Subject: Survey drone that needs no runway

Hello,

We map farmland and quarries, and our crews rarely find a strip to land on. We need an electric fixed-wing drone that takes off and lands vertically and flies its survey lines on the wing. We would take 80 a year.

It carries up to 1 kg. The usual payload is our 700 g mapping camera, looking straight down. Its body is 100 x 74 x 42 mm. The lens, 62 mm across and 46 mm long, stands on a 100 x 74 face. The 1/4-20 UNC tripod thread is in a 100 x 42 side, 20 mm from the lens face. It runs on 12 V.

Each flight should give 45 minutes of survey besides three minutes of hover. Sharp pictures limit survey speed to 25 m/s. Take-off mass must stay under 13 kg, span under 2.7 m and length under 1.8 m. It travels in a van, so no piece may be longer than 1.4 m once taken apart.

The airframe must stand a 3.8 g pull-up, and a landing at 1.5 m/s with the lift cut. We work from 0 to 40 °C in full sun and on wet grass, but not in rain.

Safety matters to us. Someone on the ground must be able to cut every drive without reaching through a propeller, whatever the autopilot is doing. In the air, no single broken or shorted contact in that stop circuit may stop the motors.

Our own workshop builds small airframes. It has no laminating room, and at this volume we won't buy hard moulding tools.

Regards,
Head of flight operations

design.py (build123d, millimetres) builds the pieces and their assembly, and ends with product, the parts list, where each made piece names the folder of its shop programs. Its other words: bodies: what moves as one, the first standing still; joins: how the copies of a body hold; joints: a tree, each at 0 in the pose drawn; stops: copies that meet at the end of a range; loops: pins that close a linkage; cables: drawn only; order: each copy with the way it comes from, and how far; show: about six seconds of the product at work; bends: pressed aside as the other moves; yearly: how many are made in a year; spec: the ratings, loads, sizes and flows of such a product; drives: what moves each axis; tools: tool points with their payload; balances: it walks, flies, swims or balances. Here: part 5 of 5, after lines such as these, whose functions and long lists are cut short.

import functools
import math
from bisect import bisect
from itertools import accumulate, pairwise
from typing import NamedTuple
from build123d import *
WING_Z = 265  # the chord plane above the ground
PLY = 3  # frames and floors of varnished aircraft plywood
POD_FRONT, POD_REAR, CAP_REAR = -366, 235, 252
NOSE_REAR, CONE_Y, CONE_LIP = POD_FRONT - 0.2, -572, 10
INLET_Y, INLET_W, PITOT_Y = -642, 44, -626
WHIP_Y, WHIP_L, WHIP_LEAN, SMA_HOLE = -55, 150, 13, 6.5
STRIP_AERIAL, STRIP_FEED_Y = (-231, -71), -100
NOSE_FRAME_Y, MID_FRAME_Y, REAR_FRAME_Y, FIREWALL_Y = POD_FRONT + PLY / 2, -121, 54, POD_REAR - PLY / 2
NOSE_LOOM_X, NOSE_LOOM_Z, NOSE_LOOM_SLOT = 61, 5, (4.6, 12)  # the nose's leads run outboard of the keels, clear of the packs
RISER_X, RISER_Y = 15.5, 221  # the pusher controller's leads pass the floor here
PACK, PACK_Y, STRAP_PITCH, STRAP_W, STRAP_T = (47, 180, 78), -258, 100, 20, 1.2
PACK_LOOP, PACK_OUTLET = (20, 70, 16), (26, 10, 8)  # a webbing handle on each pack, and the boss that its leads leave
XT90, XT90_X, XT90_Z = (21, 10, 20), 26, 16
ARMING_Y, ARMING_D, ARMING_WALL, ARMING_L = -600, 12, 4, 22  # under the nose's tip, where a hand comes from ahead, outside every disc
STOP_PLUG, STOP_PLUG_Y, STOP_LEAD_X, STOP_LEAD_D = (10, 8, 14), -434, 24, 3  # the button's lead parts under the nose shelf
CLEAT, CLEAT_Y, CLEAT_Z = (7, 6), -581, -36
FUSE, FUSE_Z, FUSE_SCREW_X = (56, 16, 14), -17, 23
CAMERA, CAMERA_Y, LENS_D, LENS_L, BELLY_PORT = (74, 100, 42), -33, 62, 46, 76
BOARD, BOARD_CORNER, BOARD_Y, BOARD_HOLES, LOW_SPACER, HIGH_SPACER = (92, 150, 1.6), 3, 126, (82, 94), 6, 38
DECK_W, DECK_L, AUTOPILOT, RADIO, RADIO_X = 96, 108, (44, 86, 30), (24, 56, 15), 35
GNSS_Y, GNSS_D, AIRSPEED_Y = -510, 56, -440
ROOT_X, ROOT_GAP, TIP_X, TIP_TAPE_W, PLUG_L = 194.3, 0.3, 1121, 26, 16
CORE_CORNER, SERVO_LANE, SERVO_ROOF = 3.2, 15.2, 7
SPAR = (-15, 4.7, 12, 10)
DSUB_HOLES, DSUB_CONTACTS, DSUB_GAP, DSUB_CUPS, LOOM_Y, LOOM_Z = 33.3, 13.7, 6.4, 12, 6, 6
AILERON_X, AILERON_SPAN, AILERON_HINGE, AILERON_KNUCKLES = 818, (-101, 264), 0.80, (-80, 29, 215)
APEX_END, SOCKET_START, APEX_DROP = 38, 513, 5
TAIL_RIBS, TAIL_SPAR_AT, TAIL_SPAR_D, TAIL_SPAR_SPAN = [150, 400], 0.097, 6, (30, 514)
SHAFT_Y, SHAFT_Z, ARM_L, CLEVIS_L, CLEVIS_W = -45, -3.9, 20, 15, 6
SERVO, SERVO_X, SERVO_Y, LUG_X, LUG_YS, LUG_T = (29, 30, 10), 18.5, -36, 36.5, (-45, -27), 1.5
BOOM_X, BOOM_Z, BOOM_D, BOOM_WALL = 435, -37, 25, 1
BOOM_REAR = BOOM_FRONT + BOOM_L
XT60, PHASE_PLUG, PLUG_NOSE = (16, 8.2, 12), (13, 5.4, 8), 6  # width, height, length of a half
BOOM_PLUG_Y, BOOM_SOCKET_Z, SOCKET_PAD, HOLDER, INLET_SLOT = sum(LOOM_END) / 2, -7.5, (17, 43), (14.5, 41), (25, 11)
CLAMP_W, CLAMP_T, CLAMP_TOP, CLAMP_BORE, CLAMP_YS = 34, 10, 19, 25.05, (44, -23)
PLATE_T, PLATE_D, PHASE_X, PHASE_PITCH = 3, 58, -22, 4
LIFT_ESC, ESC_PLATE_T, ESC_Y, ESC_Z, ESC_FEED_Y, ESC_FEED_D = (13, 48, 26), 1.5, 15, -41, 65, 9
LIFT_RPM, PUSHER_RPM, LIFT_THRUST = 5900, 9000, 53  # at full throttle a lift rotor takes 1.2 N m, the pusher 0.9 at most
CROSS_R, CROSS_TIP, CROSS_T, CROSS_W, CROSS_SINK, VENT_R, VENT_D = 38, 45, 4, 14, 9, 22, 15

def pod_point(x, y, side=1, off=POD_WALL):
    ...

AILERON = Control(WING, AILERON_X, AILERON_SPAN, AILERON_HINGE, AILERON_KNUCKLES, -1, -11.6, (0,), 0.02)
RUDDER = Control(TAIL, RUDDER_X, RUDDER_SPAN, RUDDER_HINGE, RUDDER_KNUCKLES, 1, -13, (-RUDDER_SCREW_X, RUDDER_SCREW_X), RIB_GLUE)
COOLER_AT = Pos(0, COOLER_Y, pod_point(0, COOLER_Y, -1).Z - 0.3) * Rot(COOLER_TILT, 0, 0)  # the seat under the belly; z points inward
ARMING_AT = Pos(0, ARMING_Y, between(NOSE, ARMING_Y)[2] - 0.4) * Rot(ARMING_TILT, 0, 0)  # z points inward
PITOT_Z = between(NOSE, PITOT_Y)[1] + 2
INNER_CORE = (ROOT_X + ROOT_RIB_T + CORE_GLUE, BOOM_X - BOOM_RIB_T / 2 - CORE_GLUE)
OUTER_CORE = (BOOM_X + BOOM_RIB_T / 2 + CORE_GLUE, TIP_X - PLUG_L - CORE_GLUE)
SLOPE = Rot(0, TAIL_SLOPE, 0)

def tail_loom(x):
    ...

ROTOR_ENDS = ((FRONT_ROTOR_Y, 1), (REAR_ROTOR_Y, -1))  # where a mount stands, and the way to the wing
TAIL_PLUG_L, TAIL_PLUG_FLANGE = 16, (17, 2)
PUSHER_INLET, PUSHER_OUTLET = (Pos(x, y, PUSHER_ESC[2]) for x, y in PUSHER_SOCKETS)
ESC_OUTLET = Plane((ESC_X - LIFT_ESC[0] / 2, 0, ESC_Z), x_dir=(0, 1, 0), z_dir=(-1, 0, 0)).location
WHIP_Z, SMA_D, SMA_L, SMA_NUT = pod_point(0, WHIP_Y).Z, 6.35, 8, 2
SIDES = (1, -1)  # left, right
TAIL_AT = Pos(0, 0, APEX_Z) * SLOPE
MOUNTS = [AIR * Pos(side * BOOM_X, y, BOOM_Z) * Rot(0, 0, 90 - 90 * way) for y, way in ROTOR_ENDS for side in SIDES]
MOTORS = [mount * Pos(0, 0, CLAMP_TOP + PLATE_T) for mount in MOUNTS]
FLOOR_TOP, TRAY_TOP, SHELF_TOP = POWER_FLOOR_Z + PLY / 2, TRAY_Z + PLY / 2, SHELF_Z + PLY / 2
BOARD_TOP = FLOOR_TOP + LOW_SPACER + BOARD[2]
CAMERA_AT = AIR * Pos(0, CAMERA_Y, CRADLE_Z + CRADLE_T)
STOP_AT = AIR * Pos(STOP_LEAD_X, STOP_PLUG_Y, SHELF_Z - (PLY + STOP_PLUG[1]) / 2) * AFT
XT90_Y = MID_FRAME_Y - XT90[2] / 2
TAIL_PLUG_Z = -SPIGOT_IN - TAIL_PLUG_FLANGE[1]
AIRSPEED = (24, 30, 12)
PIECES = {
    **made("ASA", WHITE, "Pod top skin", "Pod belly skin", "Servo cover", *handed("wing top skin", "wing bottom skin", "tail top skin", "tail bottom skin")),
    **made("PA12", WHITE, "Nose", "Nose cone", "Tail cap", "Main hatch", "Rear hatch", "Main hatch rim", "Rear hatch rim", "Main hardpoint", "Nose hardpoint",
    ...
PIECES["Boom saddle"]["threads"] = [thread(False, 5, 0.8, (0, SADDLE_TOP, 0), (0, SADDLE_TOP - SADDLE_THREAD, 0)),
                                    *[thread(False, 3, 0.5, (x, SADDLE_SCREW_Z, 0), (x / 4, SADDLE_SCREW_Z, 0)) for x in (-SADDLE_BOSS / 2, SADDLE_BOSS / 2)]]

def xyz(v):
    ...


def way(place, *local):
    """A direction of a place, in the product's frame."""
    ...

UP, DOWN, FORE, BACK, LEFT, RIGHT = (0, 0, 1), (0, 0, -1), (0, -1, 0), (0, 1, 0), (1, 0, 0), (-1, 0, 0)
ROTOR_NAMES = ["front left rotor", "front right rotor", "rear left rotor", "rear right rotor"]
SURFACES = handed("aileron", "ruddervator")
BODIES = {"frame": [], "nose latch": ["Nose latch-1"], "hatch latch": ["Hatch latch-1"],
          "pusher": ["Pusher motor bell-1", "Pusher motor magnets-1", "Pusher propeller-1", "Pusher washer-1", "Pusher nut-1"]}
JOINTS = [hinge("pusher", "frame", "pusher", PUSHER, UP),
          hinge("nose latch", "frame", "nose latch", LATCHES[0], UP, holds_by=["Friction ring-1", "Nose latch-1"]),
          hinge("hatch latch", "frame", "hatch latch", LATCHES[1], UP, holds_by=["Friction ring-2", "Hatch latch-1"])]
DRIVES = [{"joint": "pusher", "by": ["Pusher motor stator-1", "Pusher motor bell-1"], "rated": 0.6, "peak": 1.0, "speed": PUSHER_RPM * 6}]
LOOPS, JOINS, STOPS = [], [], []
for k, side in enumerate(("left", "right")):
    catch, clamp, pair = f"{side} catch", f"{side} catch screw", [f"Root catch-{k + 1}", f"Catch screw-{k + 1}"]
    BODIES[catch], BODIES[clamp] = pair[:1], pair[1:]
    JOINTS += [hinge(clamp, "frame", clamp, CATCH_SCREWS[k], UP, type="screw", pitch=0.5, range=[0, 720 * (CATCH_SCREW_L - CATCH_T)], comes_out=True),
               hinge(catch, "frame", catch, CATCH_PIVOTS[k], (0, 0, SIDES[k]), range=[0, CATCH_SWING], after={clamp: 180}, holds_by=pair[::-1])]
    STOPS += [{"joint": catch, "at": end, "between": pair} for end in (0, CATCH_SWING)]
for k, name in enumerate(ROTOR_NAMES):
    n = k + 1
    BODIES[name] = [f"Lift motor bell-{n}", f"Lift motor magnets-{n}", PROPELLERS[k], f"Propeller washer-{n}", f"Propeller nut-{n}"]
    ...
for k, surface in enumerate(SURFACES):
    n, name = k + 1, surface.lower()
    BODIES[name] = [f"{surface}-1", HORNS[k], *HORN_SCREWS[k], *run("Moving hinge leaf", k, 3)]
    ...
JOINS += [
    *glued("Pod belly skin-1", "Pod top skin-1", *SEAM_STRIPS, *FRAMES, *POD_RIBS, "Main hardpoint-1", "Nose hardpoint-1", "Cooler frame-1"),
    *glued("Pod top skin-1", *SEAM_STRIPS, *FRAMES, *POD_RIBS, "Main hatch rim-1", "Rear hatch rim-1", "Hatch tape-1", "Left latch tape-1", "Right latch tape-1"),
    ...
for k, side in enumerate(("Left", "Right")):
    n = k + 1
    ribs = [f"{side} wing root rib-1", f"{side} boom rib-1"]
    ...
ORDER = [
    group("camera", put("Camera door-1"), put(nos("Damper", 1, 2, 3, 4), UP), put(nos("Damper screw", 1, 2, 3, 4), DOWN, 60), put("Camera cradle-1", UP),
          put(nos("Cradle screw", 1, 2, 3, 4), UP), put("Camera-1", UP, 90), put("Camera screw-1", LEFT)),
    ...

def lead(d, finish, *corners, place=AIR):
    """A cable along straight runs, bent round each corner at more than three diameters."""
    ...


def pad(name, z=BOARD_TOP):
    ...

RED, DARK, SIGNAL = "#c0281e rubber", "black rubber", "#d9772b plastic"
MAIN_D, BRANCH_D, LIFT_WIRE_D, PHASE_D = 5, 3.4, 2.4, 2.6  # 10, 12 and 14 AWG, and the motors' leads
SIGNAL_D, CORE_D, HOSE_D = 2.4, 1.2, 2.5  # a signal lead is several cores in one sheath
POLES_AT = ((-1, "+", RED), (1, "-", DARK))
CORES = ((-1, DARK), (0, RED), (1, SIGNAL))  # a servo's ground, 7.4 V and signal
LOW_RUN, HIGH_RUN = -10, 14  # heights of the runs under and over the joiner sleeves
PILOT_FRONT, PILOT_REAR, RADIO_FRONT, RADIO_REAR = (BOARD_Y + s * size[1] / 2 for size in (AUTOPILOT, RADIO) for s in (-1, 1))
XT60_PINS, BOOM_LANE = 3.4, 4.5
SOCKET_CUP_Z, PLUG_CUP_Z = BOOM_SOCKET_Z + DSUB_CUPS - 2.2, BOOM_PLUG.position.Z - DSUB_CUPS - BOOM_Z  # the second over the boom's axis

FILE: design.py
def side_cables(k):
    side, name = SIDES[k], ("left", "right")[k]
    cups_in, cups_out = (ROOT_X + way * (DSUB_GAP / 2 + DSUB_CUPS) for way in (-1, 1))
    straight, shifted = INNER_CORE[0] + 20, INNER_CORE[1] - 20

    def mirrored(d, finish, *corners):
        return lead(d, finish, *[(side * x, y, z) for x, y, z in corners])

    def servo_lead(across_cores, *corners):
        """Three cores side by side."""
        return [mirrored(CORE_D, colour, *[Vector(corner) + Vector(across_cores) * step * CORE_D for corner in corners]) for step, colour in CORES]

    def at_servo(frame, control, x):
        return tuple((frame * Pos(control.way * x, SERVO_Y, SHAFT_Z)).position)

    def in_tail(x, y):
        return tuple((TAIL_AT * Pos(x, y, 0)).position)

    def to_boom(lane, y, cup):
        """Along the inner core, and into the side of a contact of the boom's socket."""
        return [(cups_out, lane, LOOM_Z), (straight, lane, LOOM_Z), (shifted, BOOM_PLUG_Y + y, SOCKET_CUP_Z), (BOOM_X - cup, BOOM_PLUG_Y + y, SOCKET_CUP_Z)]

    def in_boom(*corners):
        return [(BOOM_X + x, y, BOOM_Z + z) for x, y, z in corners]

    cables = []
    for (step, pole, colour), height in zip(POLES_AT, (LOW_RUN, LOW_RUN + 4)):
        x, y, _ = pad(name + pole)
        x, lane = abs(x), LOOM_Y + step * DSUB_CONTACTS / 2
        cables += [mirrored(BRANCH_D, colour, (x, y, BOARD_TOP), (x, y, height), (x, lane, height), (62, lane, height), (92, lane, LOOM_Z), (cups_in, lane, LOOM_Z)),
                   mirrored(BRANCH_D, colour, *to_boom(lane, step * DSUB_CONTACTS / 2, 2.7))]
    x, y, _ = pad(name + " servos")
    inner, outer, over_cups, exit_x = LOOM_Y - 1.6, LOOM_Y + 1.6, BOOM_PLUG_Y + 3.3, SERVO_X + SERVO[0] / 2
    tail_frame, socket_run, tail_socket = TAIL_AT * RUDDER.frame, tail_loom(SOCKET_START).Y + 4, BOOM_REAR + TAIL_PLUG_Z - TAIL_PLUG_L
    cables += [
        mirrored(SIGNAL_D, RED, (abs(x), y, BOARD_TOP), (abs(x), y, -6), (18, 160, -6), (18, outer, -6), (62, outer, -6), (92, outer, LOOM_Z), (cups_in, outer, LOOM_Z)),
        mirrored(SIGNAL_D, SIGNAL, (14, PILOT_FRONT, HIGH_RUN), (14, inner, HIGH_RUN), (70, inner, HIGH_RUN), (120, inner, LOOM_Z), (cups_in, inner, LOOM_Z)),
        mirrored(SIGNAL_D, SIGNAL, *to_boom(inner, 0, 2)),
        *servo_lead(UP, (cups_out, outer, LOOM_Z), (straight, outer, LOOM_Z), (shifted, over_cups, 7), (BOOM_X + 4, over_cups, 7),
                    (OUTER_CORE[0] - 3, SERVO_LANE, 4.5), (AILERON_X - 90, SERVO_LANE, 4.5),
                    at_servo(AILERON.frame, AILERON, 62), at_servo(AILERON.frame, AILERON, exit_x)),
        # folded in the boom's end: slack to draw the tail's socket out
        *servo_lead(LEFT, *in_boom((0, BOOM_PLUG_Y, PLUG_CUP_Z), (4, BOOM_PLUG_Y, 4), (6, 40, 4), (6, 490, 4),
                                   (0, 540, 8), (0, 650, 8), (0, 650, 0), (0, 590, 0), (0, 590, -8), (0, 640, -8), (0, 665, 0), (0, tail_socket, 0))),
        *servo_lead(way(SLOPE, *UP), (BOOM_X, BOOM_REAR + TAIL_PLUG_Z + TAIL_PLUG_L, BOOM_Z), (BOOM_X, socket_run, BOOM_Z), in_tail(480, socket_run),
                    in_tail(TAIL_RIBS[1], tail_loom(TAIL_RIBS[1]).Y), at_servo(tail_frame, RUDDER, 62), at_servo(tail_frame, RUDDER, exit_x)),
    ]
    return cables


def lift_cables(k):
    """From the boom's plug to one lift controller, and on to its motor; in the mount's frame."""
    (rotor_y, toward), mount, inlet = ROTOR_ENDS[k // 2], MOUNTS[k], ESC_Y + LIFT_ESC[1] / 2 + XT60[2]
    plug, side = toward * (BOOM_PLUG_Y - rotor_y), SIDES[k % 2]
    cables = []
    for step, _, colour in POLES_AT:
        x, cup = -step * BOOM_LANE * toward * side, plug + toward * step * DSUB_CONTACTS / 2 - 1.25
        run_z, feed, pin_z = -0.7 - 1.3 * step, ESC_FEED_Y + 1.3 * step, ESC_Z - XT60_PINS * step
        cables.append(lead(LIFT_WIRE_D, colour, (0, cup, PLUG_CUP_Z), (x, cup, -3), (x, 160, run_z), (0, 110, run_z),
                           (0, feed, run_z), (0, feed, pin_z), (0, inlet, pin_z), place=mount))
    cables.append(lead(CORE_D, SIGNAL, (0, plug - 2, PLUG_CUP_Z), (-CORE_D * side, plug - 2, 6), (0, 130, 6), (2.1, 90, 4), (2.1, ESC_FEED_Y, 4),
                       (2.1, ESC_FEED_Y, ESC_Z), (2.1, inlet, ESC_Z), place=mount))
    outlet = ESC_OUTLET.position.X - PHASE_PLUG[2]
    return cables + [lead(PHASE_D, DARK, (outlet, y, ESC_Z), (PHASE_X, y, ESC_Z), (PHASE_X, y, CLAMP_TOP + PLATE_T), place=mount) for y in (-PHASE_PITCH, 0, PHASE_PITCH)]


def pod_cables():
    plug_rear, socket_rear = XT90_Y - XT90[2], XT90_Y + XT90[2]
    shelf_run, strip_z, camera_rear = SHELF_TOP + 7, pod_point(0, STRIP_FEED_Y).Z, CAMERA_Y + CAMERA[1] / 2
    fuse_rear, riser, vent = MID_FRAME_Y + PLY / 2 + FUSE[2], PILOT_REAR + 20, -VENT_R / math.sqrt(2)

    def from_plug(socket, size, x, height):
        """Out of the back of a plug on the pusher's controller, up to a height."""
        start, on = ((COOLER_AT * socket * Pos(x, 0, size[2] + rise)).position for rise in (0, 1))
        return [tuple(start), tuple(start + (on - start) * ((height - start.Z) / (on - start).Z))]

    def camera_loop(x):
        """Slack to lower the camera well clear of the belly on its door, and unplug it there."""
        return [(x, 49, -88), (x + 11, 38.3, -88), (x + 11, 38.3, -21), (x + 11, camera_rear, -21)]

    def to_nose(x, z):
        return [(x, -105, z), (x, POD_FRONT - 14, z)]

    # each pack's leads stand in a loop: slack to work its plug
    outlet_y, outlet_z = PACK_Y + PACK[1] / 2 - PACK_OUTLET[1], TRAY_TOP + PACK[2] + PACK_OUTLET[2] / 2
    cables = [lead(MAIN_D, colour, (x, outlet_y, outlet_z), (x, -216, outlet_z), (x, -216, 34.5), (x, -182, 34.5), (x, -160, XT90_Z), (x, plug_rear, XT90_Z))
              for centre in (-XT90_X, XT90_X) for x, colour in ((centre - 5, RED), (centre + 5, DARK))]
    for side, pole, colour in POLES_AT:
        inner, outer = side * (XT90_X - 5), side * (XT90_X + 5)
        cables.append(lead(MAIN_D, RED, (inner, socket_rear, XT90_Z), (inner, -89, XT90_Z), (side * 15, -89, FUSE_Z), (side * 15, fuse_rear, FUSE_Z)))
        x, y, _ = pad("battery" + pole)
        cables.append(lead(MAIN_D, colour, (outer, socket_rear, XT90_Z), (outer, -97, XT90_Z), (x, -58, LOW_RUN), (x, y, LOW_RUN), (x, y, BOARD_TOP)))
        x, y, z = pad("pusher" + pole, BOARD_TOP - BOARD[2])
        # the pusher's supply bows out sideways, and its other leads loop up behind the deck: slack to draw its controller out and unplug it
        cables.append(lead(BRANCH_D, colour, *from_plug(PUSHER_INLET, XT60, side * XT60_PINS, -53), (side * XT60_PINS, 142, -56), (side * 54, 142, -57),
                           (side * 54, 116, -57), (x, 116, -59), (x, y, -59), (x, y, z)))
    for step in (-1, 0, 1):
        x = step * PHASE_PITCH - RISER_X
        cables.append(lead(PHASE_D, DARK, *from_plug(PUSHER_OUTLET, PHASE_PLUG, step * PHASE_PITCH, -53), (x, RISER_Y, -56), (x, RISER_Y, -38), (x, RISER_Y - 18, -10),
                           (x, RISER_Y - 18, 10), (x, RISER_Y, 10), (x, RISER_Y, vent), (x, CAP_REAR + CROSS_T, vent)))
    for name, shift, height, end in (("autopilot", 0, -20, (-13, PILOT_REAR)), ("radio", 1.25, -20, (RADIO_X + 5, RADIO_REAR)), ("radio", -1.25, -26, (-RADIO_X - 5, RADIO_REAR))):
        x, y, _ = pad(name)
        cables.append(lead(SIGNAL_D, RED, (x + shift, y, BOARD_TOP), (x + shift, y, height), (end[0], riser, height), (end[0], riser, 9), (*end, 9)))
    x, y, _ = pad("camera")
    (stop_x, stop_y, _), (hold_x, hold_y, _) = pad("stop"), pad("hold")
    stop_z, tags = STOP_AT.position.Z - WING_Z, [(ARMING_AT * Pos(0, 0, ARMING_L + rise)).position for rise in (12, 0)]
    cables += [
        # the camera's supply, trigger and video leads
        lead(SIGNAL_D, RED, (x, y, BOARD_TOP), (x, y, -28), (x, 49, -28), *camera_loop(x)),
        lead(SIGNAL_D, SIGNAL, (0, PILOT_FRONT, 6), (0, 49, 6), *camera_loop(0)),
        lead(SIGNAL_D, DARK, (5 - RADIO_X, RADIO_FRONT, 6), (5 - RADIO_X, 80, 6), (-x, 64, 6), (-x, 49, 6), *camera_loop(-x)),
        # the pusher's signal, and the radios'
        lead(SIGNAL_D, SIGNAL, *from_plug(PUSHER_INLET, XT60, 0, -53), (RISER_X, RISER_Y, -58), (RISER_X, RISER_Y, 30), (5, riser + 10, 30), (5, riser + 10, 6), (5, PILOT_REAR, 6)),
        *[lead(SIGNAL_D, SIGNAL, (s * 19, PILOT_REAR, 13), (s * 19, PILOT_REAR + 13, 13), (s * RADIO_X, PILOT_REAR + 13, 13), (s * RADIO_X, RADIO_REAR, 13)) for s in SIDES],
        # the stop button's four cores: from the board to the socket under the shelf, then folded in the nose, with slack to draw this right off and unplug it
        lead(STOP_LEAD_D, RED, (stop_x, stop_y, BOARD_TOP), (stop_x, stop_y, -15), (50, 81, -15), (50, 70, -15), (44, 57, -15), (44, -74, -15), (NOSE_LOOM_X, -91, -6),
             *to_nose(NOSE_LOOM_X, NOSE_LOOM_Z - 3), (46, -392, stop_z), (STOP_LEAD_X, -408, stop_z), (STOP_LEAD_X, STOP_PLUG_Y + STOP_PLUG[2], stop_z)),
        lead(STOP_LEAD_D, RED, (STOP_LEAD_X, STOP_PLUG_Y - STOP_PLUG[2], stop_z), (STOP_LEAD_X, -550, -29), (44, -550, -34), (44, -395, -45), (STOP_LEAD_X, -395, -55),
             (STOP_LEAD_X, -540, -50), (STOP_LEAD_X, CONE_Y + 2, CLEAT_Z), (STOP_LEAD_X, tags[0].Y, CLEAT_Z), *map(tuple, tags)),
        # the autopilot holds the drives on in the air, and watches the button's loop
        lead(SIGNAL_D, SIGNAL, (hold_x, hold_y, BOARD_TOP), (hold_x, hold_y, -17), (14, 84, -17), (14, 64, -17), (14, 64, 7), (14, PILOT_FRONT, 7)),
        *[lead(SIGNAL_D, SIGNAL, (s * 7, PILOT_FRONT, 17), (s * 7, 40, 17), (s * 42, -10, 26), (s * NOSE_LOOM_X, -50, 26),
               *to_nose(s * NOSE_LOOM_X, NOSE_LOOM_Z + 2), (x, y + 20, shelf_run), (x, y, shelf_run))
          for s, x, y in ((1, 18, AIRSPEED_Y + AIRSPEED[1] / 2), (-1, -1, GNSS_Y + GNSS_D / 2))],
        lead(2, DARK, (RADIO_X, RADIO_FRONT, 12), (RADIO_X, 70, 12), (RADIO_X, 44, 19), (0, -25, WHIP_Z - 8), (0, WHIP_Y + 4.5, WHIP_Z - 8)),
        # slack to lay the main hatch aside
        lead(2, DARK, (-RADIO_X, RADIO_FRONT, 12), (-RADIO_X, 70, 12), (-RADIO_X, 44, 19), (-16, -40, 38), (-16, -240, 30), (0, -240, 30),
             (0, STRIP_FEED_Y - 4, 38), (0, STRIP_FEED_Y - 4, strip_z)),
    ]
    # pitot and static hoses, with slack to draw the nose off
    for x, z, nipple in ((20, 6, -1.25), (26, 10, 1.25)):
        cables.append(lead(HOSE_D, "clear", (x, AIRSPEED_Y - AIRSPEED[1] / 2, shelf_run), (x, -464, shelf_run), (x, -484, z), (x, -545, z), (0, -545, z),
                           (0, -445, z), (-20, -445, z), (-20, -555, z), (nipple, -595, z - 32), (nipple, PITOT_Y, z - 32), (nipple, PITOT_Y, PITOT_Z - 14)))
    return cables


CABLES = pod_cables() + side_cables(0) + side_cables(1) + [cable for k in range(len(MOUNTS)) for cable in lift_cables(k)]


def lift_turns(turns):
    """Diagonal rotors turn the same way."""
    return {name: 360 * turns * hand for name, hand in zip(ROTOR_NAMES, (-1, 1, 1, -1))}


product = {
    "name": "Lift-plus-cruise VTOL survey drone",
    "yearly": 80,
    "pieces": PIECES,
    "bodies": BODIES,
    "joins": JOINS,
    "joints": JOINTS,
    "stops": STOPS,
    "bends": [[f"{surface} tape-1", f"{surface}-1"] for surface in SURFACES],
    "loops": LOOPS,
    "drives": DRIVES,
    "tools": [{"on": "Camera cradle-1", "at": xyz(CAMERA_AT.position), "payload_kg": 1}],
    "balances": True,
    # Rails:
    #   Battery, 44.4 V, 32 A in hover, 90 A for seconds: two packs in series through an 80 A fuse and XT90-S plugs, 10 AWG to the power board and its shunt.
    #   Drives, 44.4 V: behind a high-side switch of three MOSFETs on the board. The stop button under the nose works it through two contacts and four cores,
    #     by latching plugs at the shelf and at the board: one contact breaks the switch's feed, and the other earths its enable. So a press takes the supply
    #     from all five controllers, whatever the autopilot does; avionics and servos stay on. Hatches are opened and shut with it off.
    #     On the ground a broken lead does the same. In the air the autopilot holds the switch on through a lead of its own, so that no single broken
    #     or shorted contact stops the motors; by the same lead it sees the fault, and lands.
    #     Each boom: a 40 A fuse, 12 AWG PTFE wire through the D-subs at root and boom, then 14 AWG to the XT60I of each 40 A lift controller (20 A at full thrust).
    #     Pusher: a 30 A fuse and 12 AWG to the XT60I of its controller (23 A at full thrust). With all five running, the autopilot limits their sum to 90 A.
    #     Three phase leads run from an MR30 plug on each controller to its motor; the motors are sensorless and have no brake.
    #   Four step-down converters of 5 A hang ahead of the switch, each behind a 2 A fuse:
    #     7.4 V left and 7.4 V right, 4 A at most each: by a JST VH plug straight to that side's D-sub, for its aileron servo and, through the boom, its tail servo.
    #     5 V, 1 A: the autopilot, which feeds the GNSS receiver and the airspeed sensor and reads voltage and current.
    #     12 V, 1.5 A: the camera and the radios.
    # Signals: the autopilot drives five controllers and four servos, and triggers the camera, whose video reaches the video radio by HDMI.
    #   A D-sub's five small contacts carry 7.4 V and the signals, four at a root and three at a boom; they share its minus.
    "cables": CABLES,
    "order": ORDER,
    "show": [
        {"move": {"left aileron": 25, "right aileron": -28, "left ruddervator": 25, "right ruddervator": 25}, "seconds": 0.8},
        {"move": {"left aileron": 0, "right aileron": 0, "left ruddervator": -25, "right ruddervator": -25, **lift_turns(1)}, "seconds": 0.8},
        {"move": {"left ruddervator": 0, "right ruddervator": 0, **lift_turns(4)}, "seconds": 1.3, "steady": True},
        {"move": {"pusher": 720, **lift_turns(6)}, "seconds": 1.1, "steady": True},
        {"move": {"pusher": 1800, "left aileron": -28, "right aileron": 25, "left ruddervator": -25, "right ruddervator": 25}, "seconds": 1.1, "steady": True},
        {"move": {"pusher": 2880, "left aileron": 0, "right aileron": 0, "left ruddervator": 0, "right ruddervator": 0}, "seconds": 1.1, "steady": True},
    ],
    # The take-off mass is an estimate for this span, with battery and camera; the watts are those of hover.
    # Loads: a rotor's full thrust, an outer wing's lift in a pull of 3.8 g, and the packs and the payload in a landing at 1.5 m/s, 6 g.
    "spec": {"grams": 10000, "size": [2450, None, None], "volts": 44.4, "watts": 1300,
             "loads": [{"on": "Motor plate-1", "newtons": LIFT_THRUST, "way": list(UP), "at": xyz(MOTORS[0].position)},
                       {"on": "Wing spar-1", "newtons": 100, "way": list(UP), "at": [780, SPAR[0], WING_Z + SPAR[1]]},
                       {"on": "Battery tray-1", "newtons": 190, "way": list(DOWN), "at": [0, PACK_Y, WING_Z + TRAY_TOP]},
                       {"on": "Camera cradle-1", "newtons": 59, "way": list(DOWN), "at": xyz(CAMERA_AT.position)}]},
}
